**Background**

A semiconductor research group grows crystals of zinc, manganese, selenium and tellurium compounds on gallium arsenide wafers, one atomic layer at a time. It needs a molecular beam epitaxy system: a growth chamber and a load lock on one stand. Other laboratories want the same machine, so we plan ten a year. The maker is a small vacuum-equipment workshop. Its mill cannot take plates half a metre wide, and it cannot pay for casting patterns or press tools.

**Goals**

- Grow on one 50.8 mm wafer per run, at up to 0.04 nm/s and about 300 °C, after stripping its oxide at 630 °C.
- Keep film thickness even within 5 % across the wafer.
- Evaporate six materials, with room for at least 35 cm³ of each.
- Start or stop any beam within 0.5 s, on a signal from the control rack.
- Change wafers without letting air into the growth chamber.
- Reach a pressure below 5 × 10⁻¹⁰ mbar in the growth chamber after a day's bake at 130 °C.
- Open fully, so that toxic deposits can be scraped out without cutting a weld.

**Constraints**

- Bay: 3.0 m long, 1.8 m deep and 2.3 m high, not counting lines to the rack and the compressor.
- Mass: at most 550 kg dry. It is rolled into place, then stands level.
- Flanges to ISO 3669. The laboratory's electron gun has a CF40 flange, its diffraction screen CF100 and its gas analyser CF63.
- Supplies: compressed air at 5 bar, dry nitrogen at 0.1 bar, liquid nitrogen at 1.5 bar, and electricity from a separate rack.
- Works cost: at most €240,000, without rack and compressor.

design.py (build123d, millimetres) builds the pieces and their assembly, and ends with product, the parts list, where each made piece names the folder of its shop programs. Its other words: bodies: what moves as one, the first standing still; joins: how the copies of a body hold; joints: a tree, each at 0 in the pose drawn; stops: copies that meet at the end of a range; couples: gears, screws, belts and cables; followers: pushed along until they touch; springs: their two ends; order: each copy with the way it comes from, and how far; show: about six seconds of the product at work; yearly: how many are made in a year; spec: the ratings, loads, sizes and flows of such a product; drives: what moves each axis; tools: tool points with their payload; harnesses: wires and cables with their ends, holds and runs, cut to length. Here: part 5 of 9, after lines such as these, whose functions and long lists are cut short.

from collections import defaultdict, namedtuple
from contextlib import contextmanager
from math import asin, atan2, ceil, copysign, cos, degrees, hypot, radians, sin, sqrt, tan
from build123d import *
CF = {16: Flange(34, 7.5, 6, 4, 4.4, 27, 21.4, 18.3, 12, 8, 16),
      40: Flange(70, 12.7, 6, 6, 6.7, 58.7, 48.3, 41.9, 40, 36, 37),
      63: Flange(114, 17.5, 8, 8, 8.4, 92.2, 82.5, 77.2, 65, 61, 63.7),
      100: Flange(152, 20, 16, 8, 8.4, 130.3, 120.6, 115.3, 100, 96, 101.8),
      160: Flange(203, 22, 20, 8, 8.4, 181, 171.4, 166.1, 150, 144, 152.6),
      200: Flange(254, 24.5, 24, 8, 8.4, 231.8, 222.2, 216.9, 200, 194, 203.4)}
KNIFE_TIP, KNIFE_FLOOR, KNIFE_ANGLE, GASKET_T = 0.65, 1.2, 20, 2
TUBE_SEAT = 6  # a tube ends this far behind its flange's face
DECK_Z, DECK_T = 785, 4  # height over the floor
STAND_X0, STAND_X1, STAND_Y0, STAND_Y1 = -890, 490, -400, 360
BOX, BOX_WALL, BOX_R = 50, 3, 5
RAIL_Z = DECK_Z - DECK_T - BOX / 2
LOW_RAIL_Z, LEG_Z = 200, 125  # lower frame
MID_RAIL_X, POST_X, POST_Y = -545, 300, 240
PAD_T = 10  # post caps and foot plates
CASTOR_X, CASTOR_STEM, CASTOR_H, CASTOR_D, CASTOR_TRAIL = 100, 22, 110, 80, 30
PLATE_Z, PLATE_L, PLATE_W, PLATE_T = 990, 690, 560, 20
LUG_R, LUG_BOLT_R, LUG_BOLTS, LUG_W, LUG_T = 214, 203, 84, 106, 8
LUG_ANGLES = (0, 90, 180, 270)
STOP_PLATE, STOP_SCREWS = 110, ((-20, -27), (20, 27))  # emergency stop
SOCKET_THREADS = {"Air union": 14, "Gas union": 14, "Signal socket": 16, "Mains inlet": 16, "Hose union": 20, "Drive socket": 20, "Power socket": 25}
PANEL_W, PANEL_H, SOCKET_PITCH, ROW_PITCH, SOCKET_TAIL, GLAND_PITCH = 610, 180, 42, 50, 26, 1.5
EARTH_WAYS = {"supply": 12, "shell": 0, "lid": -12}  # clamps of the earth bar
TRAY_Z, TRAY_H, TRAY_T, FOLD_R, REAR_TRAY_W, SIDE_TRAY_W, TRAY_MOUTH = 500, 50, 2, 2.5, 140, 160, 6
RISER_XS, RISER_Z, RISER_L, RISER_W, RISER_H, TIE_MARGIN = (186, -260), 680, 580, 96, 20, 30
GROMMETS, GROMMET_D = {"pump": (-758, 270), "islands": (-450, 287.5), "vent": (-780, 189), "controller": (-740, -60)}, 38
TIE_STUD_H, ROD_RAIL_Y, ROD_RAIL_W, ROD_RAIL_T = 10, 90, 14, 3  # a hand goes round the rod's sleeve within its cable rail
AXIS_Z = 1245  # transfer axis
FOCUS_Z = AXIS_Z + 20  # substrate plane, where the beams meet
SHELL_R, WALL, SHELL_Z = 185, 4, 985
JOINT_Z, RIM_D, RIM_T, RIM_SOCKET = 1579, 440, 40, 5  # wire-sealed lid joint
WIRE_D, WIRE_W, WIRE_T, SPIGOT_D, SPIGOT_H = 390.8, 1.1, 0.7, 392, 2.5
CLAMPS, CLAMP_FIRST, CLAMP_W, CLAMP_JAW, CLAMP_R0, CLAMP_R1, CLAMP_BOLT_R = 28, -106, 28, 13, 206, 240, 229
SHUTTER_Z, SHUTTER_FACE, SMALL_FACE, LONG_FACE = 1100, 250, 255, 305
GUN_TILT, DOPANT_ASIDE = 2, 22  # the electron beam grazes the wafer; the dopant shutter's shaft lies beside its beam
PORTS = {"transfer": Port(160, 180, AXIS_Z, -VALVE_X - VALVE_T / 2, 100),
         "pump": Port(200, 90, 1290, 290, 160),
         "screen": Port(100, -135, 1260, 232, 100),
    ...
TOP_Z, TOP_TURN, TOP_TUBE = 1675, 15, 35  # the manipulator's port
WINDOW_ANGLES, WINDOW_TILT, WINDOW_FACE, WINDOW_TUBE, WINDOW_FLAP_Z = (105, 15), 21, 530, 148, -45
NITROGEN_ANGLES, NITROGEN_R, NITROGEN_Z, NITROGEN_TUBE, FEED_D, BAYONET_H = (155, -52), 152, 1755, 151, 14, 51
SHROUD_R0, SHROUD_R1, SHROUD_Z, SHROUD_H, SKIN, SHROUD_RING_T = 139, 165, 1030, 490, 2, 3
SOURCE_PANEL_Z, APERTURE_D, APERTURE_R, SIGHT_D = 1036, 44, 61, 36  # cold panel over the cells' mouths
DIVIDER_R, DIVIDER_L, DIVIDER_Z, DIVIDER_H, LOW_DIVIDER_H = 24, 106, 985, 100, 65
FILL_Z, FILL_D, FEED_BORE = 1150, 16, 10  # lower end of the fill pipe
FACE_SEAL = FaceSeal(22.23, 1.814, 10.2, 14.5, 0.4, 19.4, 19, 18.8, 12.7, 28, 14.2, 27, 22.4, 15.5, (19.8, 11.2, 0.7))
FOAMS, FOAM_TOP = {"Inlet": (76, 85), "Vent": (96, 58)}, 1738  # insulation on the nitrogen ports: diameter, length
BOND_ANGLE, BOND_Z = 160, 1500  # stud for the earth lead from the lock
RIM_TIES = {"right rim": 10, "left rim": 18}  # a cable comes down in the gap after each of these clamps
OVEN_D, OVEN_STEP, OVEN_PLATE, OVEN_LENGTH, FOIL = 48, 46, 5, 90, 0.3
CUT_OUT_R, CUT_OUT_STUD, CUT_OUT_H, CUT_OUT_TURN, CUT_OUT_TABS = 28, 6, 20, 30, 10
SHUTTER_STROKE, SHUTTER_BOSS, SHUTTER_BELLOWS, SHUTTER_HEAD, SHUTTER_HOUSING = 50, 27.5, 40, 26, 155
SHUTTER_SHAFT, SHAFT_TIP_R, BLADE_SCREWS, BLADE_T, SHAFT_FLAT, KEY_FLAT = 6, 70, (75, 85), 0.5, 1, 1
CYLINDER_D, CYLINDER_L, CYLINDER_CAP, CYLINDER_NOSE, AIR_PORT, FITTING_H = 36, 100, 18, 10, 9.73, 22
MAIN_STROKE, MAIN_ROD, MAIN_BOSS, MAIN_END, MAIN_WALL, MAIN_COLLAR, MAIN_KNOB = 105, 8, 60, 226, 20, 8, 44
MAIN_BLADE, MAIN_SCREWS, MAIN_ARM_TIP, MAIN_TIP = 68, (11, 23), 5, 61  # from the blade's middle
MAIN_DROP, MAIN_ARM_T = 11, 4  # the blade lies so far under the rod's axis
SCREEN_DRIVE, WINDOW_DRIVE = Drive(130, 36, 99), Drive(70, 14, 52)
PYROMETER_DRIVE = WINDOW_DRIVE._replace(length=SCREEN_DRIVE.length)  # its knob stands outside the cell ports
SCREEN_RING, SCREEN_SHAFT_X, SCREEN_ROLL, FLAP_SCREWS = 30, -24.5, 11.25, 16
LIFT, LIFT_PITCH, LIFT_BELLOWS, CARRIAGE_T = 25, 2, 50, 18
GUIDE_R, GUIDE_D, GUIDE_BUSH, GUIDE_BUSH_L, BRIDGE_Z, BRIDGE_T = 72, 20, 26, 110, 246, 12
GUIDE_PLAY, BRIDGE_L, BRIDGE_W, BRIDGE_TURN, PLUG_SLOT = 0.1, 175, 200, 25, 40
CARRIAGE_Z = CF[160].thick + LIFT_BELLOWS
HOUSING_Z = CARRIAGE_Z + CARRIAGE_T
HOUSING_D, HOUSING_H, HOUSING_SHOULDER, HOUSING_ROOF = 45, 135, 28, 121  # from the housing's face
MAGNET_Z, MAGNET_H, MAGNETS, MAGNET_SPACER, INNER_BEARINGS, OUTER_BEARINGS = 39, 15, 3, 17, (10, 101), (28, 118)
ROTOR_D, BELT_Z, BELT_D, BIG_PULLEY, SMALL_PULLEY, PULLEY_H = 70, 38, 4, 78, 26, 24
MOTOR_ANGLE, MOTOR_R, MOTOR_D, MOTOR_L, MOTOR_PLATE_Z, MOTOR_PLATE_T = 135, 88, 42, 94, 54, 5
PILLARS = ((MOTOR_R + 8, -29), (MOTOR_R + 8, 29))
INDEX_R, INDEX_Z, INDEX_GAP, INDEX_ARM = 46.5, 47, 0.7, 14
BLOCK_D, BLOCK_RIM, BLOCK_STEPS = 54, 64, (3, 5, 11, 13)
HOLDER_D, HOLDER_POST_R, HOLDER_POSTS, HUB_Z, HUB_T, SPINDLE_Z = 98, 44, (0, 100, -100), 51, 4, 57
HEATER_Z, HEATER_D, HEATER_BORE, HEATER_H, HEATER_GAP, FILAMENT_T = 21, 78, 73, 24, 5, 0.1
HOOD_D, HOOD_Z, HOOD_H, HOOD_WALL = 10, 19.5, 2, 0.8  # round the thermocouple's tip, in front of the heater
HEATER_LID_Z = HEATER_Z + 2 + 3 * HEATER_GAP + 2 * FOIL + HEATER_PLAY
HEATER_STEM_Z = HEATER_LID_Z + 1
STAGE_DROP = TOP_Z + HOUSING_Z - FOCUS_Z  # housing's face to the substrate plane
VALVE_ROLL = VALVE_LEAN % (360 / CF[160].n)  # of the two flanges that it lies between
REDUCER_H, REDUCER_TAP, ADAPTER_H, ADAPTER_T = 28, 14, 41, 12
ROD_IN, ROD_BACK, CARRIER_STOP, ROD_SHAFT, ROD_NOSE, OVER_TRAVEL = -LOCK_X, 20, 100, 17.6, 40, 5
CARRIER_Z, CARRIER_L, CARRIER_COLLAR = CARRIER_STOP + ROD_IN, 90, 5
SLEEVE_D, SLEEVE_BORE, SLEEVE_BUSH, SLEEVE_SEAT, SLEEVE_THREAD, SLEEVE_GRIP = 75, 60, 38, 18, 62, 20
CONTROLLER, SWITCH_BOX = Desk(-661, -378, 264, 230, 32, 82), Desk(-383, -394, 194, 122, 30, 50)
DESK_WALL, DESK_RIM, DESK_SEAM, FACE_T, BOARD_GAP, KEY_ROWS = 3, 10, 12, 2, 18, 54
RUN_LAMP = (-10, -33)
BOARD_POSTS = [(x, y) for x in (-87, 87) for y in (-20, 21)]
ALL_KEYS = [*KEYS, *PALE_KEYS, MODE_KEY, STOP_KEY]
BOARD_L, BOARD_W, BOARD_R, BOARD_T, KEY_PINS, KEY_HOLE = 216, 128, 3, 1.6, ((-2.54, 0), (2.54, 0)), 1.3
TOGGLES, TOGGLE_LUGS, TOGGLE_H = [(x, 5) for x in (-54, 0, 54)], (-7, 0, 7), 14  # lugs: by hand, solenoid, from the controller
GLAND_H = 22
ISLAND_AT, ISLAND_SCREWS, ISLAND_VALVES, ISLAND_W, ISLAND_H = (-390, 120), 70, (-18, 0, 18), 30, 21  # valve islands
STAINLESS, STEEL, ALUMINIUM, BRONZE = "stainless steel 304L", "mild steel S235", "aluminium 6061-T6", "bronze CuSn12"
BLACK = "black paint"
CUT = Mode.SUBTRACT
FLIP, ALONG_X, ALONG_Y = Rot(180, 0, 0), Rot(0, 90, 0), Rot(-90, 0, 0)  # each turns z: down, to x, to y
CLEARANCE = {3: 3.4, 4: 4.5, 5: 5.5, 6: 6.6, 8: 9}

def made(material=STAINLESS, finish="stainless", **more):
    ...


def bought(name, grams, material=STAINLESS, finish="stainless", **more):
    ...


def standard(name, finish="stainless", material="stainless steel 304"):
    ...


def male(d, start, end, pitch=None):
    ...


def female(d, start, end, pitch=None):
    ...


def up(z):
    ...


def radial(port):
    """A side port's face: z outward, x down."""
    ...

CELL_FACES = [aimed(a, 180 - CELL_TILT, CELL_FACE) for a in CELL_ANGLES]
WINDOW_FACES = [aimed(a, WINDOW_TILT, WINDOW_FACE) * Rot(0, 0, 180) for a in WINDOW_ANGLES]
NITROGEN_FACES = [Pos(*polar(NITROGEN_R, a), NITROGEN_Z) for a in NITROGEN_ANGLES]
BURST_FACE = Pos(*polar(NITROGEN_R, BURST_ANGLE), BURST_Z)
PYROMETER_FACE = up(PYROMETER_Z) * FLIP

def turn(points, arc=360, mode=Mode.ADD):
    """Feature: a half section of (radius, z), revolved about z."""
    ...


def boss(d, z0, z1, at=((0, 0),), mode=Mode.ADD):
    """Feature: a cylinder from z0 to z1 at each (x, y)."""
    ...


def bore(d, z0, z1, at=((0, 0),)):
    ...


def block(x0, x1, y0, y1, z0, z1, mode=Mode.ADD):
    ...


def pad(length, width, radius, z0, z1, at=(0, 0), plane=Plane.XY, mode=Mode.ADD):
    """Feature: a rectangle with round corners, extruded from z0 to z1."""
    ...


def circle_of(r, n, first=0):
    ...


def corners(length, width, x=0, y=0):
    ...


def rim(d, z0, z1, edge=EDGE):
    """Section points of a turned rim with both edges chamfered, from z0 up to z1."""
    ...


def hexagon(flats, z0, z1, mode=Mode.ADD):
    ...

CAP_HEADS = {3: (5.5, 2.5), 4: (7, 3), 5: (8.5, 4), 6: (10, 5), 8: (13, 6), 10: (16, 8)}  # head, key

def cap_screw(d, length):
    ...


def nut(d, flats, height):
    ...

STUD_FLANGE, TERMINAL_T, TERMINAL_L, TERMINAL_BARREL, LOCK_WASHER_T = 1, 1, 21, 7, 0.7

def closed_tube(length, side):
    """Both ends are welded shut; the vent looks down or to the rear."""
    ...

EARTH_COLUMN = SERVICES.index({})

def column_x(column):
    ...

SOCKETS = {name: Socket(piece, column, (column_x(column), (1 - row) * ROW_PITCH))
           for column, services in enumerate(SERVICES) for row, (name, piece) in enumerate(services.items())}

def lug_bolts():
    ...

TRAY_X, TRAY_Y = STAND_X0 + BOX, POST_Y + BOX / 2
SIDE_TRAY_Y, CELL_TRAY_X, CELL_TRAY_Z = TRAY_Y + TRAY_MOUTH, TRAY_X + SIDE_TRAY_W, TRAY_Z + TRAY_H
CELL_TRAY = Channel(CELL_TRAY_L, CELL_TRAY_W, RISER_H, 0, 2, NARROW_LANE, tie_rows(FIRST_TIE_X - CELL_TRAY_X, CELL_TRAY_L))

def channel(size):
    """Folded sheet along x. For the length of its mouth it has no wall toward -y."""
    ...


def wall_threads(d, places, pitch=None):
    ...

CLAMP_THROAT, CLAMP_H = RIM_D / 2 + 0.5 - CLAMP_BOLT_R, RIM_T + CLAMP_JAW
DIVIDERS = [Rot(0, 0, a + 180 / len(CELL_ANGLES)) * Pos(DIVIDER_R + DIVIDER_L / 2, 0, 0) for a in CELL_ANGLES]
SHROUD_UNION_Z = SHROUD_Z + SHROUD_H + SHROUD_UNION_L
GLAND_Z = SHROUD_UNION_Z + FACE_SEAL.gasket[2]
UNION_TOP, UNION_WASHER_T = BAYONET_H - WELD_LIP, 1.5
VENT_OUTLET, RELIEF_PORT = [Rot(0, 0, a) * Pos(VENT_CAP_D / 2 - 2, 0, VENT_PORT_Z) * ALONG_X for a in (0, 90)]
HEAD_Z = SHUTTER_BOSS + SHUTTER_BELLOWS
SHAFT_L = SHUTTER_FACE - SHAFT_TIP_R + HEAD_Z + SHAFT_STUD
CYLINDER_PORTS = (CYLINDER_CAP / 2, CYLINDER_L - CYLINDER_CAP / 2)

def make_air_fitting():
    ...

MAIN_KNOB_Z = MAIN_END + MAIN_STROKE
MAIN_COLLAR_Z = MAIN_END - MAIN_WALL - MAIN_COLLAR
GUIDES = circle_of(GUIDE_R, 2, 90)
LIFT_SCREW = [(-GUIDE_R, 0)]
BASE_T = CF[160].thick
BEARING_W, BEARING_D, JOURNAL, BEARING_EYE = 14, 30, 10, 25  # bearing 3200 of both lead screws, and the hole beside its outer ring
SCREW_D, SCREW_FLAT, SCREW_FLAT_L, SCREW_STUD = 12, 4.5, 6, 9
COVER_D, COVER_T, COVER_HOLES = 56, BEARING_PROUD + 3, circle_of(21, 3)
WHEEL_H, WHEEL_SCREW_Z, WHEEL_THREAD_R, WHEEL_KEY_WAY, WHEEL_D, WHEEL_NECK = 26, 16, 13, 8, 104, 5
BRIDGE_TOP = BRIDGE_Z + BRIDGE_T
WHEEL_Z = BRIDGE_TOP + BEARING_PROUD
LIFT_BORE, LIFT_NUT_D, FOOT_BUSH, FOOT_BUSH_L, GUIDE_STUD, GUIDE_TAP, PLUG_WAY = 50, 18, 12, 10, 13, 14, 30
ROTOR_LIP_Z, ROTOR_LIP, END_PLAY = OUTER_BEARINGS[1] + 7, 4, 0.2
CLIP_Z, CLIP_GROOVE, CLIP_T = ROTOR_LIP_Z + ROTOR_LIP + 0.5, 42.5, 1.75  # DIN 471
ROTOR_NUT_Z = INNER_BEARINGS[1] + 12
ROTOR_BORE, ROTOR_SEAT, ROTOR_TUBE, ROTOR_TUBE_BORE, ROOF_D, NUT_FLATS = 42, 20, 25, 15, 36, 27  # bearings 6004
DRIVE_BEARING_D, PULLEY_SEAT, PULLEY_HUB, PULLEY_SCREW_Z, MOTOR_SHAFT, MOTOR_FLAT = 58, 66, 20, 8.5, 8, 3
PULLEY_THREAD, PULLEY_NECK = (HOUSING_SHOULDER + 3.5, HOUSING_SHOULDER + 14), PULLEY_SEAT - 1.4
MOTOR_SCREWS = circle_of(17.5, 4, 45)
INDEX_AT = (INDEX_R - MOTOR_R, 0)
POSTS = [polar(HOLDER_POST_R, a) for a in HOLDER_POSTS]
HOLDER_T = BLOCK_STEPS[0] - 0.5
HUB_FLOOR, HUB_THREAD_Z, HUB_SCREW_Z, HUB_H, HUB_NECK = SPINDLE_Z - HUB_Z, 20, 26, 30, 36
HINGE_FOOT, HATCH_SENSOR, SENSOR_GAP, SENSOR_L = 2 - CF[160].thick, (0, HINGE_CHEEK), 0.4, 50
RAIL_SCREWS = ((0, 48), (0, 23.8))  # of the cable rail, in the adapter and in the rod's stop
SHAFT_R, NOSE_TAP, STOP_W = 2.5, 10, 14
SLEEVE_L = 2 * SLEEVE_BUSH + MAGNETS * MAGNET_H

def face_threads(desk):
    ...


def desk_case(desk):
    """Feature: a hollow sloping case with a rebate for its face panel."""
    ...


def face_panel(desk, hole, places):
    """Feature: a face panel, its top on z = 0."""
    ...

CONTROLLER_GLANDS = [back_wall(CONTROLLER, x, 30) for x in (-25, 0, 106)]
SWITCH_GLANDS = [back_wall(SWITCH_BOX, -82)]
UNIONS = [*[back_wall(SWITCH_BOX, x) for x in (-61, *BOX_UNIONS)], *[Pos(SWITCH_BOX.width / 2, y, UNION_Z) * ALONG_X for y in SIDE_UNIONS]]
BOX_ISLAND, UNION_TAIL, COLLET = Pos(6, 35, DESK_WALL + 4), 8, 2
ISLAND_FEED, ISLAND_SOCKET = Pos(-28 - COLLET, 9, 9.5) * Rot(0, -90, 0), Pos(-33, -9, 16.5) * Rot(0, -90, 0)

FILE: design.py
ISLAND_ONWARD = Pos(0, -ISLAND_W / 2 - COLLET, 7) * Rot(90, 0, 0)
ISLAND_OUTLETS = [Pos(x + side * 4.5, ISLAND_W / 2 + COLLET, 7) * ALONG_Y for x in ISLAND_VALVES for side in (-1, 1)]


def island_screws(place):
    return [place * Pos(x, y, 0) for x, y in circle_of(ISLAND_SCREWS / 2, 2)]


@bought("sloping desk case 264 x 230 x 82", 480, "ABS", "#2e2a30 plastic", threads=face_threads(CONTROLLER) + wall_threads(12, CONTROLLER_GLANDS, 1.5))
def make_controller_case():
    with BuildPart() as part:
        desk_case(CONTROLLER)
        with Locations(*CONTROLLER_GLANDS):
            bore(12, -DESK_WALL, 0)
    return part.part


@made("aluminium 5052-H32", "dark grey paint")
def make_controller_panel():
    with BuildPart() as part:
        face_panel(CONTROLLER, 12.2, ALL_KEYS)
        bore(3.4, -FACE_T, 0, BOARD_POSTS)
        bore(5, -FACE_T, 0, [RUN_LAMP])
    return part.part


@made("FR4", "green plastic")
def make_controller_board():
    with BuildPart() as part:
        pad(BOARD_L, BOARD_W, BOARD_R, 0, BOARD_T)
        bore(3.2, 0, BOARD_T, BOARD_POSTS)
        with Locations(*ALL_KEYS):
            bore(KEY_HOLE, 0, BOARD_T, KEY_PINS)
    return part.part


@bought("hexagon standoff M3 x 18, tapped through", 3, "brass", "nickel", threads=[female(3, 0, BOARD_GAP)])
def make_board_standoff():
    return nut(3, 5.5, BOARD_GAP)


def push_key():
    with BuildPart() as part:
        turn([(0, -FACE_T - 4), (6, -FACE_T - 4), (6.5, -FACE_T), (0, -FACE_T)])
        block(-7, 7, -2, 2, -14, 0, Mode.INTERSECT)  # two barbs
        boss(12, -14, 0)
        boss(1, -FACE_T - BOARD_GAP - BOARD_T - 1.5, 0, KEY_PINS)
        pad(18, 18, 2, 0, 3)
        pad(14, 14, 2, 3, 8)
    return part.part


@bought("square push button 12 mm, snap-in, board pins, black, 24 V 1 A", 5, "PC", "black plastic")
def make_black_key():
    return push_key()


@bought("square push button 12 mm, snap-in, board pins, white, 24 V 1 A", 5, "PC", "white plastic")
def make_white_key():
    return push_key()


@bought("square push button 12 mm, snap-in, board pins, red, 24 V 1 A", 5, "PC", "#c0281e plastic")
def make_red_key():
    return push_key()


@bought("sloping desk case 194 x 122 x 50", 210, "ABS", "#ece6d6 plastic", threads=face_threads(SWITCH_BOX) + wall_threads(12, SWITCH_GLANDS, 1.5)
        + wall_threads(AIR_PORT, UNIONS) + [female(4, tuple(p.position), tuple((p * up(-6)).position)) for p in island_screws(BOX_ISLAND)])
def make_switch_case():
    with BuildPart() as part:
        desk_case(SWITCH_BOX)
        with Locations(*SWITCH_GLANDS):
            bore(12, -DESK_WALL, 0)
        with Locations(*UNIONS):
            bore(AIR_PORT, -DESK_WALL, 0)
        with Locations(*island_screws(BOX_ISLAND)):
            boss(10, -4, 0)
            bore(4, -6, 0)
    return part.part


@made("aluminium 5052-H32", "white paint")
def make_switch_panel():
    with BuildPart() as part:
        face_panel(SWITCH_BOX, 12.4, TOGGLES)
    return part.part


@bought("toggle switch, bush M12, single pole on-off-on, 24 V 3 A", 14, "brass", "nickel", threads=[male(12, -FACE_T, 8, 0.75)])
def make_toggle_switch():
    with BuildPart() as part:
        turn([(0, -FACE_T), (6, -FACE_T), (6, 8), (5, 12), (2, 12), (3.5, 28), (0, 30)])
        block(-7, 7, -11, 11, -TOGGLE_H, -FACE_T)
        for y in TOGGLE_LUGS:
            block(-1.5, 1.5, y - 0.4, y + 0.4, -TOGGLE_H - 4, -TOGGLE_H)
    return part.part


@bought("bezel nut M12 x 0.75, 28 across", 14, "brass", "nickel", threads=[female(12, 0, 5, 0.75)])
def make_toggle_bezel():
    with BuildPart() as part:
        turn([(6, 0), (14, 0), (13, 3), (6, 5)])
    return part.part


VALVE_ISLAND = "valve island, 3 solenoid valves 5/2, 24 V 1 W, one socket M8, push-in ports for 6 mm tubes"


def valve_island(*ports):
    with BuildPart() as part:
        pad(ISLAND_SCREWS + 12, ISLAND_W, 2, 0, 5)
        block(-28, 28, -ISLAND_W / 2, ISLAND_W / 2, 5, 12)
        for x in ISLAND_VALVES:
            block(x - 7.5, x + 7.5, -ISLAND_W / 2, ISLAND_W / 2, 12, ISLAND_H)
        bore(4.5, 0, 5, circle_of(ISLAND_SCREWS / 2, 2))
        with Locations(ISLAND_SOCKET):
            boss(8, -10, 0)
        with Locations(*ports, *ISLAND_OUTLETS):
            boss(8.6, -8, 0)
            bore(6, -6, 0)
    return part.part


@bought(f"{VALVE_ISLAND}, two supply ports", 180, "aluminium", BLACK)
def make_valve_island():
    return valve_island(ISLAND_FEED, ISLAND_ONWARD)


@bought(f"{VALVE_ISLAND}, one supply port", 180, "aluminium", BLACK)
def make_box_island():
    return valve_island(ISLAND_FEED)


@bought("bulkhead union G1/8, push-in at both ends for 6 mm tube", 12, "brass", "nickel", threads=[male(AIR_PORT, -UNION_TAIL, 0)])
def make_box_union():
    with BuildPart() as part:
        add(make_air_fitting())
        boss(AIR_PORT, -UNION_TAIL, 0)
        bore(6, -UNION_TAIL, 4)
        bore(6, FITTING_H - 12, FITTING_H)
    return part.part


@standard("GLAND M12", "black plastic", "PA6")
def make_cable_gland():
    with BuildPart() as part:
        turn([(3, -8), (6, -8), (6, 5.5), (8.35, 5.5), (8.35, 16), (6, GLAND_H), (3, GLAND_H)])
        hexagon(15, 0, 3.5)
        bore(6, -8, GLAND_H)
    return part.part


# ---------------------------------------------------------------- what ends and holds the wiring
def in_panel(piece, name, grams, material="brass", finish="nickel"):
    d = SOCKET_THREADS[piece]
    return bought(f"{name}, panel thread M{d} x {GLAND_PITCH}", grams, material, finish, threads=[male(d, -8, 0, GLAND_PITCH)])


SOCKET_NOSE = 18


def bulkhead(piece, nose):
    """Feature: a body that is screwed into the connector panel, whose outer face is z = 0."""
    d = SOCKET_THREADS[piece]
    hexagon(d + 3, 0, 4)
    boss(d, -8, 0)
    turn([(0, -SOCKET_TAIL), *rim(d - 2, -SOCKET_TAIL, -4), (0, -4)])
    turn([(0, 0), *rim(nose, 0, SOCKET_NOSE, 0.4), (0, SOCKET_NOSE)])


def receptacle(piece, nose):
    with BuildPart() as part:
        bulkhead(piece, nose)
        bore(nose - 2, SOCKET_NOSE - 10, SOCKET_NOSE)
        boss(nose - 4, SOCKET_NOSE - 10, SOCKET_NOSE - 1)
    return part.part


def union(piece, nose, passage):
    with BuildPart() as part:
        bulkhead(piece, nose)
        bore(passage, -SOCKET_TAIL, SOCKET_NOSE)
    return part.part


@in_panel("Signal socket", "receptacle M12 with a crimp insert", 18)
def make_signal_socket():
    return receptacle("Signal socket", 12)  # M12 to IEC 61076-2-101


@in_panel("Mains inlet", "receptacle M12 power, S-coded, pins 2 + PE, 630 V 12 A", 22)
def make_mains_inlet():
    return receptacle("Mains inlet", 12)  # to IEC 61076-2-111


@in_panel("Drive socket", "receptacle M17 with a crimp insert", 35)
def make_drive_socket():
    return receptacle("Drive socket", 17)


@in_panel("Power socket", "receptacle M23 with a crimp insert", 60)
def make_power_socket():
    return receptacle("Power socket", 23)


@in_panel("Air union", "bulkhead union, push-in, for 6 mm tube", 25)
def make_air_union():
    return union("Air union", 12, 6)


@in_panel("Gas union", "bulkhead union, compression, for 8 mm tube", 40, STAINLESS, "stainless")
def make_gas_union():
    return union("Gas union", 15, 8)


@in_panel("Hose union", "bulkhead union with nipples and cap nuts for hose 13 x 8", 65)
def make_hose_union():
    return union("Hose union", 18, 8)


EARTH_CLAMPS = {name: Pos(x, 24, 7) * ALONG_Y for name, x in EARTH_WAYS.items()}


@bought("earth terminal bar, 3 screw clamps for 16 mm2, foot for a stud M6", 40, "brass", "tin")
def make_earth_bar():
    with BuildPart() as part:
        pad(16, 28, 3, 0, TERMINAL_T, (0, 6))
        block(-19, 19, 14, 24, 0, 13)
        bore(6.4, 0, TERMINAL_T)
        with Locations(*[(x, 19, 13) for x in EARTH_WAYS.values()]):
            add(cap_screw(4, 2))
        with Locations(*EARTH_CLAMPS.values()):
            bore(6.5, -10, 0)
    return part.part


@bought("weld stud with an eye for a cable tie of 4.8, stainless A2", 6)
def make_tie_stud():
    with BuildPart() as part:
        turn([(0, 0), (3, 0), (3, 1), *rim(12, 2, TIE_STUD_H), (0, TIE_STUD_H)])
        block(-3, 3, -6, 6, TIE_STUD_H - 5, TIE_STUD_H - 2, CUT)
    return part.part


@made(STEEL, BLACK)
def make_cell_tray():
    return channel(CELL_TRAY)


@made(STEEL, BLACK)
def make_tray_post():
    return closed_tube(CELL_TRAY_Z - LOW_RAIL_Z - BOX / 2, ALONG_Y)


ROD_STOP_Z = CARRIER_Z + CARRIER_COLLAR + MAGNET_H - SLEEVE_BUSH + SLEEVE_L + ROD_BACK
RAIL_SEATS, RAIL_BEND = (ADAPTER_T - ADAPTER_H, ROD_STOP_Z + STOP_W), 4


@made()
def make_cable_rail():
    """Carries the cable of the rod's switch past the sleeve's way. In the rod's own axes."""
    t, half = ROD_RAIL_T, ROD_RAIL_W / 2
    length, middle = RAIL_SEATS[1] + t - RAIL_SEATS[0], (sum(RAIL_SEATS) + t) / 2
    with BuildPart() as part:
        pad(2 * (ROD_RAIL_Y + t), length, RAIL_BEND + t, -half, half, (0, middle), Plane.YZ)
        pad(2 * ROD_RAIL_Y, length - 2 * t, RAIL_BEND, -half, half, (0, middle), Plane.YZ, CUT)
        block(-half, half, -2 * ROD_RAIL_Y, 0, middle - length, middle + length, CUT)
        for (x, y), z in zip(RAIL_SCREWS, RAIL_SEATS):
            block(-half, half, 0, y - half, z, z + t, CUT)
            bore(CLEARANCE[4], z, z + t, [(x, y)])
    return part.part


# ---------------------------------------------------------------- where each copy goes, in the order of assembly
PLACES, BODIES = defaultdict(list), defaultdict(list, frame=[])
JOINS, JOINTS, STOPS, SPRINGS, COUPLES, FOLLOWERS, DRIVES, HARNESSES, MATES = [[] for _ in range(9)]
STEPS = [[]]
X, Y, Z = Vector(1, 0, 0), Vector(0, 1, 0), Vector(0, 0, 1)


def point(place, x=0, y=0, z=0):
    return [round(v, 3) for v in (place * Pos(x, y, z)).position]


def heading(place, way=Z):
    return [round(v, 6) for v in ((place * Pos(way)).position - place.position).normalized()]


def copy_of(piece, place, body):
    PLACES[piece].append(place)
    name = f"{piece}-{len(PLACES[piece])}"
    BODIES[body].append(name)
    return name


def join(copy, **joins):
    for kind, others in joins.items():
        JOINS.extend([copy, other, kind] for other in ([others] if isinstance(others, str) else others))


def fit_all(piece, places, way=Z, travel=40, body="frame", **joins):
    """One step: copies that come in from way, in the first one's own axes. Joins are given as weld=other and the like."""
    names = [copy_of(piece, place, body) for place in places]
    STEPS[-1].append({"put": names, "from": heading(places[0], way), "travel": travel})
    for name in names:
        join(name, **joins)
    return names


def fit(piece, place, way=Z, travel=40, body="frame", **joins):
    return fit_all(piece, [place], way, travel, body, **joins)[0]


def fit_unit(parts, place, way=Z, travel=40):
    """One step: the parts of a bought unit, as {piece: body}."""
    names = [copy_of(piece, place, body) for piece, body in parts.items()]
    STEPS[-1].append({"put": names, "from": heading(place, way), "travel": travel})
    return names


def wrap(piece, place, how, body="frame", **joins):
    name = copy_of(piece, place, body)
    STEPS[-1].append({"put": [name], "in_place": how})
    join(name, **joins)
    return name


@contextmanager
def group(name, place=Pos(), way=Z, travel=100):
    """What is fitted within is built aside, and then comes in as one."""
    STEPS.append([])
    yield
    steps = STEPS.pop()
    STEPS[-1] += [{"group": name, "steps": steps}, {"put": ["@" + name], "from": heading(place, way), "travel": travel}]


def spread(place, points, z=0):
    return [place * Pos(x, y, z) for x, y in points]


def screws(piece, places, body="frame", singly=False):
    """Screws go in together, or singly where they stand round a neck."""
    for batch in ([place] for place in places) if singly else [places]:
        fit_all(piece, batch, Z, int(piece.rpartition("x")[2]) + 1, body)


def set_screw(tip, body="frame", travel=7):
    """Comes in against the x of the place that its tip bears on."""
    fit("Set screw M4x6", tip * ALONG_X * up(6), Z, travel, body)


def seal(size, face, body="frame"):
    return fit(f"Gasket CF{size}", face, Z, 10, body)


CF_BOLTS = {16: "Cap screw M4x16", 40: "Bolt M6x25", 63: "Bolt M8x35", 160: "Bolt M8x40", 200: "Bolt M8x35"}


def bolt_seats(size, face, grip=None):
    """On the back of what sits on a face, a flat of each hexagon toward the tube."""
    c = CF[size]
    return [face * Rot(0, 0, (k + 0.5) * 360 / c.n) * Pos(c.pcd / 2, 0, grip or c.thick) * Rot(0, 0, 30) for k in range(c.n)]


def by_way(move):
    """The last step starts one straight move further out."""
    step = STEPS[-1][-1]
    step["path"] = [*(step.get("path") or [list(Vector(step.pop("from")) * step.pop("travel"))]), list(move)]


def from_beside(seat, aside):
    """The last step's bolt or nut starts aside of its hole: so far out from the tube, and so far round it."""
    if aside:
        by_way(Vector(point(seat * Rot(0, 0, -30), *aside)) - seat.position)


def bolt_on(size, face, bolt=None, grip=None, body="frame", singly=False):
    screws(bolt or CF_BOLTS[size], bolt_seats(size, face, grip), body, singly)


OUTWARD = (20, 0)


def bolt_behind(size, face, bolt=None, aside=OUTWARD, but=()):
    """Bolts in the narrow room behind a flange; the seats in but go first, each by a way of its own."""
    for k, seat in sorted(enumerate(bolt_seats(size, face)), key=lambda item: item[0] not in but):
        screws(bolt or CF_BOLTS[size], [seat])
        from_beside(seat, dict(but).get(k, aside))


def joint(name, kind, on, place, way=Z, span=None, **more):
    """The body that it moves has the joint's name."""
    JOINTS.append({"name": name, "type": kind, "on": on, "moves": name, "at": point(place), "axis": heading(place, way),
                   **({"range": list(span)} if span else {}), **more})


def stop(name, at, *between):
    STOPS.append({"joint": name, "at": at, "between": list(between)})


def spring(copy, place, length, start, end):
    SPRINGS.append({"copy": copy, "from": [start, point(place)], "to": [end, point(place, z=length)]})


def drive(name, by, rated, peak, speed):
    DRIVES.append({"joint": name, "by": by, "rated": rated, "peak": peak, "speed": speed, "brake": False})


def mate(copy, size, face):
    MATES.append([copy, f"CF{size} flange", point(face), heading(face)])


def weld_port(tube, flange, face, wall, roll=0):
    """A tube into its hole in the wall, and its flange on it."""
    stub = fit(tube, face * FLIP * up(TUBE_SEAT), -Z, 60, weld=wall)
    return fit(flange, face * Rot(0, 0, roll) * FLIP, -Z, 30, weld=stub)


EARTHS, TIE_STUDS, BULKHEADS = {}, {}, {}


def earth_point(name, place, base):
    """A stud, welded on bare metal and masked from any paint; the lead leaves its terminal along x."""
    EARTHS[name] = fit("Earth stud", place, weld=base), place * up(STUD_FLANGE)


def tie_point(name, place, base):
    """It holds a cable along x, off the metal that is baked."""
    TIE_STUDS[name] = fit("Tie stud", place, weld=base), place * up(TIE_STUD_H)


PANEL = Location(Plane((STAND_X0 + BOX / 2, 0, RAIL_Z - (BOX + PANEL_H) / 2), x_dir=-Y, z_dir=-X))
SOCKET_PLACES = {name: PANEL * Pos(*at, DECK_T) for name, (_, _, at) in SOCKETS.items()}
REAR_TRAY_PLACE, CELL_TRAY_PLACE = Pos(TRAY_X, TRAY_Y + REAR_TRAY_W / 2, TRAY_Z), Pos(CELL_TRAY_X, 0, CELL_TRAY_Z)
SIDE_TRAY_PLACE = Pos(TRAY_X + SIDE_TRAY_W / 2, SIDE_TRAY_Y, TRAY_Z) * Rot(0, 0, -90)
RISER_PLACES = [Location(Plane((x, STAND_Y1, RISER_Z), x_dir=Z, z_dir=Y)) for x in RISER_XS]  # open to the rear: nothing is threaded
STATION_PLACE = Pos(TRAY_X + STOP_PLATE / 2, STAND_Y0 + BOX / 2, RAIL_Z - (BOX + STOP_PLATE) / 2) * Rot(90, 0, 0)

def build_stand():
    half = BOX / 2
    xs, ys = (STAND_X0 + half, STAND_X1 - half), (STAND_Y0 + half, STAND_Y1 - half)
    legs, tops, lows = {}, [], []
    for y in ys:
        if tops:  # the cross rails go on the front frame, and the back frame on them
            low_cross = {x: fit("Cross rail", Pos(x, STAND_Y0 + BOX, LOW_RAIL_Z) * ALONG_Y, weld=legs.get((x, ys[0]), lows[0])) for x in (*xs, -POST_X, POST_X)}
            top_cross = {x: fit("Cross rail", Pos(x, STAND_Y0 + BOX, RAIL_Z) * ALONG_Y, weld=tops[0]) for x in (*xs, MID_RAIL_X)}
        tops.append(fit("Top rail", Pos(STAND_X0, y, RAIL_Z) * ALONG_X, Y, weld=list(top_cross.values()) if tops else []))
        for x in xs:
            legs[x, y] = fit("Leg", Pos(x, y, LEG_Z), Y, 60, weld=[tops[-1], *([low_cross[x]] if lows else [])])
        lows.append(fit("Low rail", Pos(STAND_X0 + BOX, y, LOW_RAIL_Z) * ALONG_X, Y, 60,
                        weld=[legs[x, y] for x in xs] + ([low_cross[-POST_X], low_cross[POST_X]] if lows else [])))
    posts = {}
    for x, y in corners(2 * POST_X, 2 * POST_Y):
        post = posts[x, y] = fit("Post", Pos(x, y, LOW_RAIL_Z + half), weld=low_cross[x])
        tie, start, rail = ("Right tie", x, xs[1]) if x > 0 else ("Left tie", MID_RAIL_X, MID_RAIL_X)
        fit(tie, Pos(start + half, y, RAIL_Z) * ALONG_X, -X, 60, weld=[post, top_cross[rail]])
        fit("Post cap", Pos(x, y, PLATE_Z - PLATE_T - PAD_T), weld=post)
    feet = {leg: Pos(x, y, LEG_Z - PAD_T) * Rot(0, 0, 180 * (x > 0)) for (x, y), leg in legs.items()}
    for leg, place in feet.items():
        fit("Foot plate", place, -Z, weld=leg)
    fit("Left deck", up(DECK_Z - DECK_T), weld=[*tops, top_cross[xs[0]]])
    fit("Right deck", up(DECK_Z - DECK_T), weld=[*tops, top_cross[xs[1]]])
    tray = fit("Rear tray", REAR_TRAY_PLACE, Y, REAR_TRAY_W + 10, weld=[legs[xs[0], ys[1]], posts[-POST_X, POST_Y], posts[POST_X, POST_Y]])
    side_tray = fit("Side tray", SIDE_TRAY_PLACE, Z, 60, weld=[tray, legs[xs[0], ys[0]]])
    post = fit("Tray post", Pos(-POST_X, 0, LOW_RAIL_Z + half), weld=low_cross[-POST_X])
    fit("Cell tray", CELL_TRAY_PLACE * up(TRAY_T) * Rot(180, 0, 0), -Z, weld=[side_tray, post])  # walls down: the cables come in over its bends
    fit_all("Riser", RISER_PLACES, weld=tops[1])
    tie_point("rear rail", Pos(MID_RAIL_X, STAND_Y1, RAIL_Z) * ALONG_Y * Rot(0, 0, 90), tops[1])
    fit("Stop plate", STATION_PLACE * up(-DECK_T), weld=[tops[0], legs[xs[0], ys[0]]])
    panel = fit("Connector panel", PANEL, weld=top_cross[xs[0]])
    earth_point("stand", PANEL * Pos(column_x(EARTH_COLUMN), 65) * FLIP, panel)
    for y, rail in zip(ys, tops):
        for x, side in ((STAND_X0, -90), (STAND_X1, 90)):
            fit("Tube plug", Pos(x, y, RAIL_Z) * Rot(0, side, 0), press=rail)
    for leg, place in feet.items():
        fit_unit({"Castor fork": "frame", "Castor wheel": "frame"}, place * Pos(CASTOR_X, 0, 0), -Z)  # it rolls and swivels
        fit("Thin nut M16", place * Pos(CASTOR_X, 0, PAD_T), Z, 15)
        with group(f"foot of {leg}", way=-Z, travel=40):
            fit("Levelling foot", place * up(PAD_T - LEG_Z))
            fit("Thin nut M16", place * FLIP, -Z)
    for piece in SOCKET_THREADS:
        names = [name for name, socket in SOCKETS.items() if socket.piece == piece]
        BULKHEADS.update(zip(names, fit_all(piece, [SOCKET_PLACES[name] for name in names])))
    fit_all("Grommet", spread(up(DECK_Z - DECK_T), GROMMETS.values()), snap="Left deck-1")
    with group("chamber plate"):
        tie_point("chamber plate", Pos(POST_X - 30, 100, PLATE_Z) * Rot(0, 0, 90), fit("Chamber plate", up(PLATE_Z - PLATE_T)))
    screws("Cap screw M10x20", spread(up(PLATE_Z - PLATE_T / 2), corners(2 * POST_X, 2 * POST_Y)))


def build_chamber():
    tubes = {"transfer": "Transfer", "pump": "Pump", "screen": "Screen", "dopant shutter": "Dopant"}
    lengths = {SHUTTER_FACE: "Shutter", SMALL_FACE: "Short", LONG_FACE: "Long"}
    with group("chamber", travel=350):
        shell = fit("Shell", up(SHELL_Z))
        head = fit("Bottom head", up(SHELL_Z), -Z, weld=shell)
        fit("Shell flange", up(JOINT_Z), weld=shell)
        for a in LUG_ANGLES:
            fit("Chamber lug", Rot(0, 0, a) * up(PLATE_Z), X, weld=shell)
        for name, port in PORTS.items():
            if port.size == 16:
                fit("Mini port", radial(port) * FLIP, -Z, 10, weld=shell)
                continue
            flange = weld_port(f"{tubes.get(name) or lengths[port.face]} port tube", f"{'Flange' if port.size > 100 else 'Tapped flange'} CF{port.size}",
                               radial(port), shell, {"screen": SCREEN_ROLL, "transfer": -VALVE_ROLL}.get(name, 0))
            if name in ("transfer", "pump", "screen", "gun", "viewport", "spare", "analyser", "shutter 1"):
                mate(flange, port.size, radial(port))
        weld_port("Pyrometer port tube", "Tapped flange CF40", PYROMETER_FACE * Rot(0, 0, PYROMETER_ROLL), head, -PYROMETER_ROLL)
        fit("Mini port", PYROMETER_FLAP * FLIP, -Z, 10, weld="Pyrometer port tube-1")
        flanges = [weld_port("Cell port tube", "Tapped flange CF63", face, head) for face in CELL_FACES]
        mate(flanges[0], 63, CELL_FACES[0])
        earth_point("shell", Rot(0, 0, LUG_ANGLES[1]) * Pos(LUG_BOLT_R, 0, PLATE_Z + LUG_T), "Chamber lug-2")
        earth_point("bond", Rot(0, 0, BOND_ANGLE) * Pos(SHELL_R, 0, BOND_Z) * ALONG_X, shell)
        for name, clamp in RIM_TIES.items():
            tie_point(name, Rot(0, 0, CLAMP_FIRST + (clamp + 0.5) * 360 / CLAMPS) * Pos(RIM_D / 2, 0, JOINT_Z - RIM_T / 4) * ALONG_X, "Shell flange-1")
        tie_point("spare port", radial(PORTS["spare"]) * Pos(0, CF[40].od / 2, -CF[40].thick / 2) * ALONG_Y, "Tapped flange CF40-4")
        tie_point("transfer port", Pos(RISER_XS[1], 0, AXIS_Z) * Rot(-30, 0, 0) * up(CF[160].tube / 2) * Rot(0, 0, 90), "Transfer port tube-1")
    screws("Bolt M8x25", [up(PLATE_Z + LUG_T) * place for place in lug_bolts()], singly=True)


TOP = up(TOP_Z) * Rot(0, 0, TOP_TURN)
VENT_CAP = NITROGEN_FACES[1] * up(UNION_TOP + UNION_WASHER_T) * Rot(0, 0, -20)


def flap_face(face, x, z, unit):
    """The face of a flap drive's port: the shaft's flat looks out of the window."""
    return face * Pos(x, unit.face, z) * ALONG_Y * Rot(0, 0, 90)


PYROMETER_ROLL = -150  # the flap's drive lies between two rear cell ports
PYROMETER_FLAP = flap_face(PYROMETER_FACE * Rot(0, 0, PYROMETER_ROLL), 0, WINDOW_FLAP_Z, PYROMETER_DRIVE)


def build_lid():
    fit("Wire seal", up(JOINT_Z - SPIGOT_H - WIRE_T))
    with group("lid", travel=JOINT_Z - DIVIDER_Z + 20):
        flange = fit("Lid flange", up(JOINT_Z))
        head = fit("Lid head", up(JOINT_Z + RIM_SOCKET), travel=50, weld=flange)
        mate(weld_port("Top port tube", "Tapped flange CF160", TOP, head), 160, TOP)
        for face in NITROGEN_FACES:
            weld_port("Nitrogen port tube", "Tapped flange CF40", face, head)
        weld_port("Short port tube", "Tapped flange CF40", BURST_FACE, head)
        for k, face in enumerate(WINDOW_FACES, 1):
            weld_port("Window port tube", "Tapped flange CF40", face, head)
            fit("Mini port", flap_face(face, 0, WINDOW_FLAP_Z, WINDOW_DRIVE) * FLIP, -Z, 10, weld=f"Window port tube-{k}")
        for which, face in zip(FOAMS, NITROGEN_FACES):
            seal(40, face)
            with group(f"{which.lower()} feedthrough", travel=NITROGEN_Z - SHROUD_Z - SHROUD_H):
                gland, _ = fit_unit({"Feed gland": "frame", "Feed nut": "frame"}, face * up(GLAND_Z - NITROGEN_Z))
                pipe = fit("Feed pipe", face * up(GLAND_Z + FACE_SEAL.gland - NITROGEN_Z), weld=gland)
                fit("Nitrogen flange", face, Z, 60, weld=pipe)
            bolt_on(40, face)
        with group("shroud", way=-Z, travel=260):
            floor = fit("Shroud floor", up(SHROUD_Z - SHROUD_RING_T))
            skins = [fit(f"Shroud {which} skin", up(SHROUD_Z), Z, SHROUD_H + 10, weld=floor) for which in ("inner", "outer")]
            for port in PORTS.values():
                if port.sleeve:
                    fit("Dopant sleeve" if port.aside else f"Shroud sleeve {port.sleeve}", radial(port) * up(-port.face), Z, 70, weld=skins)
            with group("source panel", way=-Z, travel=80):
                panel = fit("Source panel", up(SOURCE_PANEL_Z), weld=skins[0])
                for place in DIVIDERS:
                    fit("Low cell divider" if place is DIVIDERS[-1] else "Cell divider", place * Pos(0, SKIN / 2, DIVIDER_Z) * Rot(90, 0, 0), Y, 60, weld=panel)
            roof = fit("Shroud roof", up(SHROUD_Z + SHROUD_H), weld=skins)
            inlet, outlet = [face * up(SHROUD_UNION_Z - NITROGEN_Z) for face in NITROGEN_FACES]
            with group("fill pipe", travel=SHROUD_H):
                fit("Shroud union", inlet, weld=[fit("Fill pipe", inlet * up(FILL_Z - SHROUD_UNION_Z)), roof])
            fit("Shroud union", outlet, weld=roof)
            fit_all("Face seal gasket", [inlet, outlet])
    places = [Rot(0, 0, CLAMP_FIRST + k * 360 / CLAMPS) * Pos(CLAMP_BOLT_R, 0, JOINT_Z) for k in range(CLAMPS)]
    for place in places:
        fit("Upper clamp", place, X)
        fit("Lower clamp", place * FLIP, X)
        screws("Bolt M10x80", [place * up(CLAMP_H) * Rot(0, 0, 30)])
    earth_point("lid", places[-2] * Pos(CLAMP_R1 - CLAMP_BOLT_R, 0, RIM_T) * ALONG_X * Rot(0, 0, -45), f"Upper clamp-{CLAMPS - 1}")
    for k, face in enumerate(WINDOW_FACES, 1):
        fit_flap("Window", f"window flap {k}", flap_face(face, 0, WINDOW_FLAP_Z, WINDOW_DRIVE), WINDOW_DRIVE)
    fit("Union washer", VENT_CAP * up(-UNION_WASHER_T))
    fit("Vent cap", VENT_CAP)
    fit("Relief valve", VENT_CAP * RELIEF_PORT, Z, 10)
    for k, (which, face) in enumerate(zip(FOAMS, NITROGEN_FACES), 1):
        fit(f"{which} insulation", face * up(FOAM_TOP - NITROGEN_Z) * Rot(0, 0, NITROGEN_ANGLES[k - 1] + 180), -X, 90, tie=f"Nitrogen port tube-{k}")


def on_flat(shaft, z):
    """On a shaft's flat: x along the shaft, z off the flat."""
    return shaft * Pos(-SHAFT_FLAT, 0, z) * Rot(0, -90, 0)


def fit_blade(piece, place, holes, body, travel=20):
    fit(piece, place, Z, travel, body)
    screws("Cap screw M3x4", spread(place, [(x, 0) for x in holes], BLADE_T), body)


def build_main_shutter():
    face, name = radial(PORTS["main shutter"]), "main shutter"
    seat = face * Pos(MAIN_DROP, 0, MAIN_STROKE - LONG_FACE) * Rot(0, -90, 0)
    seal(40, face)
    with group("main shutter drive", face, travel=220):
        flange = fit("Main shutter flange", face)
        bellows = fit("Main shutter bellows", face * up(MAIN_BOSS), weld=flange)
        fit("Main shutter bush", face * up(KNIFE_FLOOR), -Z, press=flange)
        with group("main shutter rod", face, travel=420):
            rod = fit("Main shutter rod", face, body=name)
            collar = fit("Main shutter collar", face * up(MAIN_COLLAR_Z), Z, 160, name, weld=rod)
        fit("Main shutter arm", seat, -X, 20, name, weld=rod)
        housing = fit("Main shutter housing", face, Z, 310)
        knob = fit("Main shutter knob", face * up(MAIN_KNOB_Z), body=name)
        lock = fit("Thumb screw", face * Pos(0, MAIN_ROD / 2, MAIN_END - MAIN_WALL / 2) * ALONG_Y)  # eased to move the rod
    bolt_on(40, face, singly=True)
    fit_blade("Main shutter blade", seat, MAIN_SCREWS, name, 8)
    joint(name, "slide", "frame", face, -Z, (0, MAIN_STROKE), holds_by=[lock, rod])
    stop(name, 0, collar, housing)
    stop(name, MAIN_STROKE, knob, housing)
    spring(bellows, face * up(MAIN_BOSS), MAIN_COLLAR_Z - MAIN_BOSS, "frame", name)


def fit_feedthrough(face, leads, travel, body="frame"):
    seal(16, face, body)
    fit_unit(dict.fromkeys(["Feedthrough", *leads], body), face, Z, travel)
    bolt_on(16, face, body=body)


HOUSING = TOP * up(HOUSING_Z)
MOTOR_ARM = HOUSING * Rot(0, 0, MOTOR_ANGLE)
MOTOR_FACE = MOTOR_ARM * Pos(MOTOR_R, 0, MOTOR_PLATE_Z + MOTOR_PLATE_T)
INDEX_SENSOR = MOTOR_ARM * Pos(INDEX_R, 0, INDEX_Z + CAP_HEADS[4][0] / 2 + INDEX_GAP) * FLIP


def build_inner_rotor():
    housing = fit("Rotor housing", HOUSING, body="lift")
    fit("Heater stem", HOUSING * up(HEATER_STEM_Z - STAGE_DROP), -Z, 150, "lift")
    with group("inner rotor", way=-Z, travel=620):
        tube = fit("Rotor tube", HOUSING, body="rotation")
        bearing = {"Rotor bearing inner": "rotation", "Rotor bearing outer": "lift"}
        inside, _ = fit_unit(bearing, HOUSING * up(INNER_BEARINGS[0]), Z, 120)
        join(inside, press=tube)
        fit("Magnet spacer", HOUSING * up(MAGNET_Z - MAGNET_SPACER), Z, 120, "rotation")
        for k in range(MAGNETS):
            fit("Inner magnet", HOUSING * up(MAGNET_Z + k * MAGNET_H), Z, 100, "rotation")
        fit("Magnet spacer", HOUSING * up(MAGNET_Z + MAGNETS * MAGNET_H), Z, 50, "rotation")
        _, outside = fit_unit(bearing, HOUSING * up(INNER_BEARINGS[1]))
        join(outside, press=housing)
        fit("Rotor nut", HOUSING * up(ROTOR_NUT_Z), body="rotation")
    fit("Bearing retainer", HOUSING * up(2), -Z, 500, "lift")
    return housing


def build_outer_rotor(housing):
    with group("outer rotor", travel=120):
        fit("Outer rotor", HOUSING, body="rotation")
        bearing = {"Drive bearing inner": "lift", "Drive bearing outer": "rotation"}
        upper, _ = fit_unit(bearing, HOUSING * up(OUTER_BEARINGS[1]), -Z, 110)
        fit("Upper rotor spacer", HOUSING * up(MAGNET_Z + MAGNETS * MAGNET_H), -Z, 100, "rotation")
        for k in reversed(range(MAGNETS)):
            fit("Outer magnet", HOUSING * up(MAGNET_Z + k * MAGNET_H), -Z, 70, "rotation")
        fit("Lower rotor spacer", HOUSING * up(OUTER_BEARINGS[0] + 7), -Z, body="rotation")
        lower, _ = fit_unit(bearing, HOUSING * up(OUTER_BEARINGS[0]), -Z)
        fit("Rotor pulley", MOTOR_ARM * up(HOUSING_SHOULDER), -Z, body="rotation")
        screws("Cap screw M4x12", [MOTOR_ARM * Pos(PULLEY_NECK / 2 + 12, 0, INDEX_Z) * ALONG_X], "rotation")
    join(housing, press=[upper, lower])
    join("Outer magnet-2", magnet="Inner magnet-2")  # two rotors, coupled through the housing's wall and listed as one body
    fit("Circlip spacer", HOUSING * up(ROTOR_LIP_Z), Z, 15, "lift")
    fit("Circlip", HOUSING * up(CLIP_Z), Z, 15, "lift", snap=housing)


def build_stage():
    stage, heater = up(FOCUS_Z), HOUSING * up(HEATER_Z - STAGE_DROP)
    fit("Stem bush", stage * up(SPINDLE_Z), -Z, body="rotation")
    fit("Holder hub", stage * up(HUB_Z), -Z, 65, "rotation")
    set_screw(stage * Pos(ROTOR_TUBE / 2, 0, HUB_Z + HUB_SCREW_Z), "rotation")
    fit("Heater lid", heater * up(HEATER_LID_Z - HEATER_Z), -Z, body="lift")  # the stack is built on it, upside down
    for k in reversed(range(3)):
        if k < 2:
            fit("Heater shield", heater * up(2 + HEATER_GAP + k * (HEATER_GAP + FOIL)), -Z, body="lift")
        fit("Heater spacer", heater * up(2 + k * (HEATER_GAP + FOIL)), -Z, body="lift")
    # spot-welded on the leads' tips, as the hood is on the thermocouple's sheath
    fit("Heater filament", heater * up(2), -Z, body="lift", weld="Heater conductors-1")
    fit("Heater plate", heater * up(1), -Z, body="lift")
    fit("Sensor hood", stage * up(HOOD_Z), -Z, body="lift", weld="Heater conductors-1")
    fit("Heater can", heater, -Z, body="lift")
    with group("holder", way=-Z, travel=50):
        holder = fit("Holder ring", stage * up(BLOCK_STEPS[0]), body="rotation")
        fit_all("Holder post", spread(stage, POSTS, BLOCK_STEPS[0]), body="rotation")
        screws("Sunk screw M3x8", [p * FLIP for p in spread(stage, POSTS, BLOCK_STEPS[0] - HOLDER_T)], "rotation")
        with group("substrate", travel=60):
            carrier = fit("Substrate block", stage, body="rotation", rests=holder)
            fit("Wafer", stage, -Z, body="rotation", glue=carrier)  # held by a film of indium, which is liquid during growth
    screws("Cap screw M3x10", spread(stage, POSTS, HUB_Z + HUB_T), "rotation")


def fit_bearing_cap(place):
    fit("Bearing cap", place)
    screws("Sunk screw M4x16", spread(place, COVER_HOLES, COVER_T))


def build_manipulator():
    axis = TOP * Pos(*LIFT_SCREW[0], 0)
    seal(160, TOP)
    with group("manipulator", travel=TOP_Z - FOCUS_Z + 20):
        base = fit("Manipulator flange", TOP)
        fit("Foot bush", axis * up(BASE_T - FOOT_BUSH_L), press=base)
        bellows = fit("Lift bellows", TOP * up(BASE_T), weld=base)
        rods = fit_all("Guide rod", spread(TOP, GUIDES, BASE_T))
        with group("carriage", travel=200):
            carriage = fit("Lift carriage", TOP * up(CARRIAGE_Z), body="lift")
            bushes = fit_all("Guide bush", spread(TOP, GUIDES, CARRIAGE_Z), body="lift", press=carriage)
            lift_nut = fit("Lift nut", axis * up(CARRIAGE_Z), -Z, body="lift", press=carriage)
        seal(63, HOUSING, "lift")
        with group("rotary drive", travel=500):
            housing = build_inner_rotor()
        bolt_on(63, HOUSING, body="lift")
        build_outer_rotor(housing)
        fit_feedthrough(HOUSING * up(HOUSING_H), ["Heater conductors", "Heater lead sleeves"], 640, "lift")
        build_stage()
        fit_all("Motor pillar", spread(MOTOR_ARM, PILLARS), body="lift")
        pulley = MOTOR_ARM * Pos(MOTOR_R, 0, BELT_Z)
        with group("motor"):
            fit("Motor plate", MOTOR_FACE * up(-MOTOR_PLATE_T), body="lift")
            motor = fit_unit({"Motor case": "lift", "Motor shaft": "motor"}, MOTOR_FACE)
            screws("Cap screw M4x10", [p * FLIP for p in spread(MOTOR_FACE, MOTOR_SCREWS, -MOTOR_PLATE_T)], "lift")
            fit("Motor pulley", pulley, -Z, body="motor")
            set_screw(pulley * Pos(MOTOR_FLAT, 0, PULLEY_SCREW_Z), "motor")
            fit("Index sensor", INDEX_SENSOR, -Z, 12, "lift")
            fit("Sensor nut", MOTOR_FACE * Pos(*INDEX_AT, 0), Z, SENSOR_L, "lift")
        screws("Cap screw M6x70", spread(MOTOR_ARM, PILLARS, MOTOR_PLATE_Z + MOTOR_PLATE_T), "lift")
        belt = wrap("Belt", MOTOR_ARM * up(BELT_Z), "wound", "lift")
        screw = fit("Lift screw", axis, Z, 90, "lift wheel")
        sleeves = fit_all("Guide sleeve", spread(TOP, GUIDES, CARRIAGE_Z + GUIDE_BUSH_L), Z, 180)
        bridge = fit("Bridge plate", TOP * up(BRIDGE_Z) * Rot(0, 0, -BRIDGE_TURN), Z, 60)
        screws("Cap screw M10x30", spread(TOP, GUIDES, BRIDGE_TOP))
        inside, outside = fit_unit({"Screw bearing inner": "lift wheel", "Screw bearing outer": "frame"}, axis * up(WHEEL_Z - BEARING_W), Z, 50)
        join(inside, press=screw)
        join(outside, press=bridge)
        fit_bearing_cap(axis * up(BRIDGE_TOP))
        fit("Lift wheel", axis * up(WHEEL_Z), body="lift wheel")
        set_screw(axis * Pos(SCREW_FLAT, 0, WHEEL_Z + WHEEL_SCREW_Z), "lift wheel", WHEEL_D / 2)
        fit("Dome nut M10", axis * up(WHEEL_Z + WHEEL_H), body="lift wheel")
    bolt_behind(160, TOP, aside=None, but={**dict.fromkeys((1, 3, 4), (50, 0)), 6: (80, -12), 7: (67, -64), 16: (18, 50)})  # from under the carriage
    joint("lift", "slide", "frame", TOP * up(CARRIAGE_Z), Z, (-LIFT, 0))
    joint("lift wheel", "hinge", "frame", axis * up(WHEEL_Z), Z, (0, 360 * LIFT / LIFT_PITCH))
    joint("rotation", "hinge", "lift", HOUSING)
    joint("motor", "hinge", "lift", MOTOR_FACE)
    stop("lift", 0, bushes[0], sleeves[0])
    stop("lift", -LIFT, bushes[0], rods[0])
    spring(bellows, TOP * up(BASE_T), LIFT_BELLOWS, "frame", "lift")
    COUPLES.append({"follows": "lift", "drive": "lift wheel", "ratio": -LIFT_PITCH / 360, "between": [lift_nut, screw]})
    COUPLES.append({"follows": "motor", "drive": "rotation", "between": ["Motor pulley-1", "Rotor pulley-1"], "belt": belt})
    drive("rotation", motor, 1.5, 1.7, 360)  # the belt slips before the motor stalls or the magnets let go


def build_shutters():
    for k in range(1, 6):
        name = f"shutter {k}"
        face = radial(PORTS[name])
        seal(63, face)
        with group(f"cell shutter {k}", face, travel=SHUTTER_FACE):
            flange = fit("Shutter flange", face)
            bellows = fit("Shutter bellows", face * up(SHUTTER_BOSS), weld=flange)
            fit("Shutter bush", face * up(KNIFE_FLOOR), -Z, press=flange)
            fit("Shutter shaft", face * up(SHAFT_TIP_R - SHUTTER_FACE), Z, SHAFT_L, name)
            fit("Shutter head", face * up(HEAD_Z), body=name)
            fit("Shutter housing", face, Z, 60)
            cylinder = fit_unit({"Cylinder barrel": "frame", "Cylinder rod": name}, face * up(SHUTTER_HOUSING), Z, 80)
            fit_all("Air fitting", air_ports(k))
            fit_blade("Shutter blade", on_flat(face, -SHUTTER_FACE), BLADE_SCREWS, name)
        bolt_on(63, face)
        joint(name, "slide", "frame", face, Z, (0, SHUTTER_STROKE))
        for end in (0, SHUTTER_STROKE):
            stop(name, end, *cylinder[::-1])
        spring(bellows, face * up(SHUTTER_BOSS), SHUTTER_BELLOWS, "frame", name)
        drive(name, cylinder, 340, 400, 250)
    name = "dopant shutter"
    face = radial(PORTS[name])
    seal(63, face)
    with group("dopant shutter drive", face, travel=260):
        vane = fit_unit({"Vane actuator case": "frame", "Vane actuator shaft": name}, face)
        fit_blade("Dopant blade", on_flat(face, -PORTS[name].face), BLADE_SCREWS, name)
    step = STEPS[-1][-1]  # the flag goes through the middle of the port
    way, travel = Vector(step.pop("from")), step.pop("travel")
    step["path"] = [list(way * SHUTTER_STROKE), list(Vector(heading(face, Y)) * (DOPANT_ASIDE - 3)), list(way * travel)]
    bolt_on(63, face)
    joint(name, "hinge", "frame", face, Z, (0, 90))
    drive(name, vane, 0.5, 0.6, 450)


def air_ports(k):
    return [radial(PORTS[f"shutter {k}"]) * Pos(CYLINDER_D / 2, 0, SHUTTER_HOUSING + z) * ALONG_X for z in CYLINDER_PORTS]


CUT_OUTS = [face * Pos(CUT_OUT_R, 0, CF[63].thick) * Rot(0, 0, CUT_OUT_TURN) for face in CELL_FACES]


def over_cell_tray(face):
    """The last step comes in along the cell's axis, between the cells' flanges and their cable tray."""
    by_way(Vector(heading(face)) * 55)
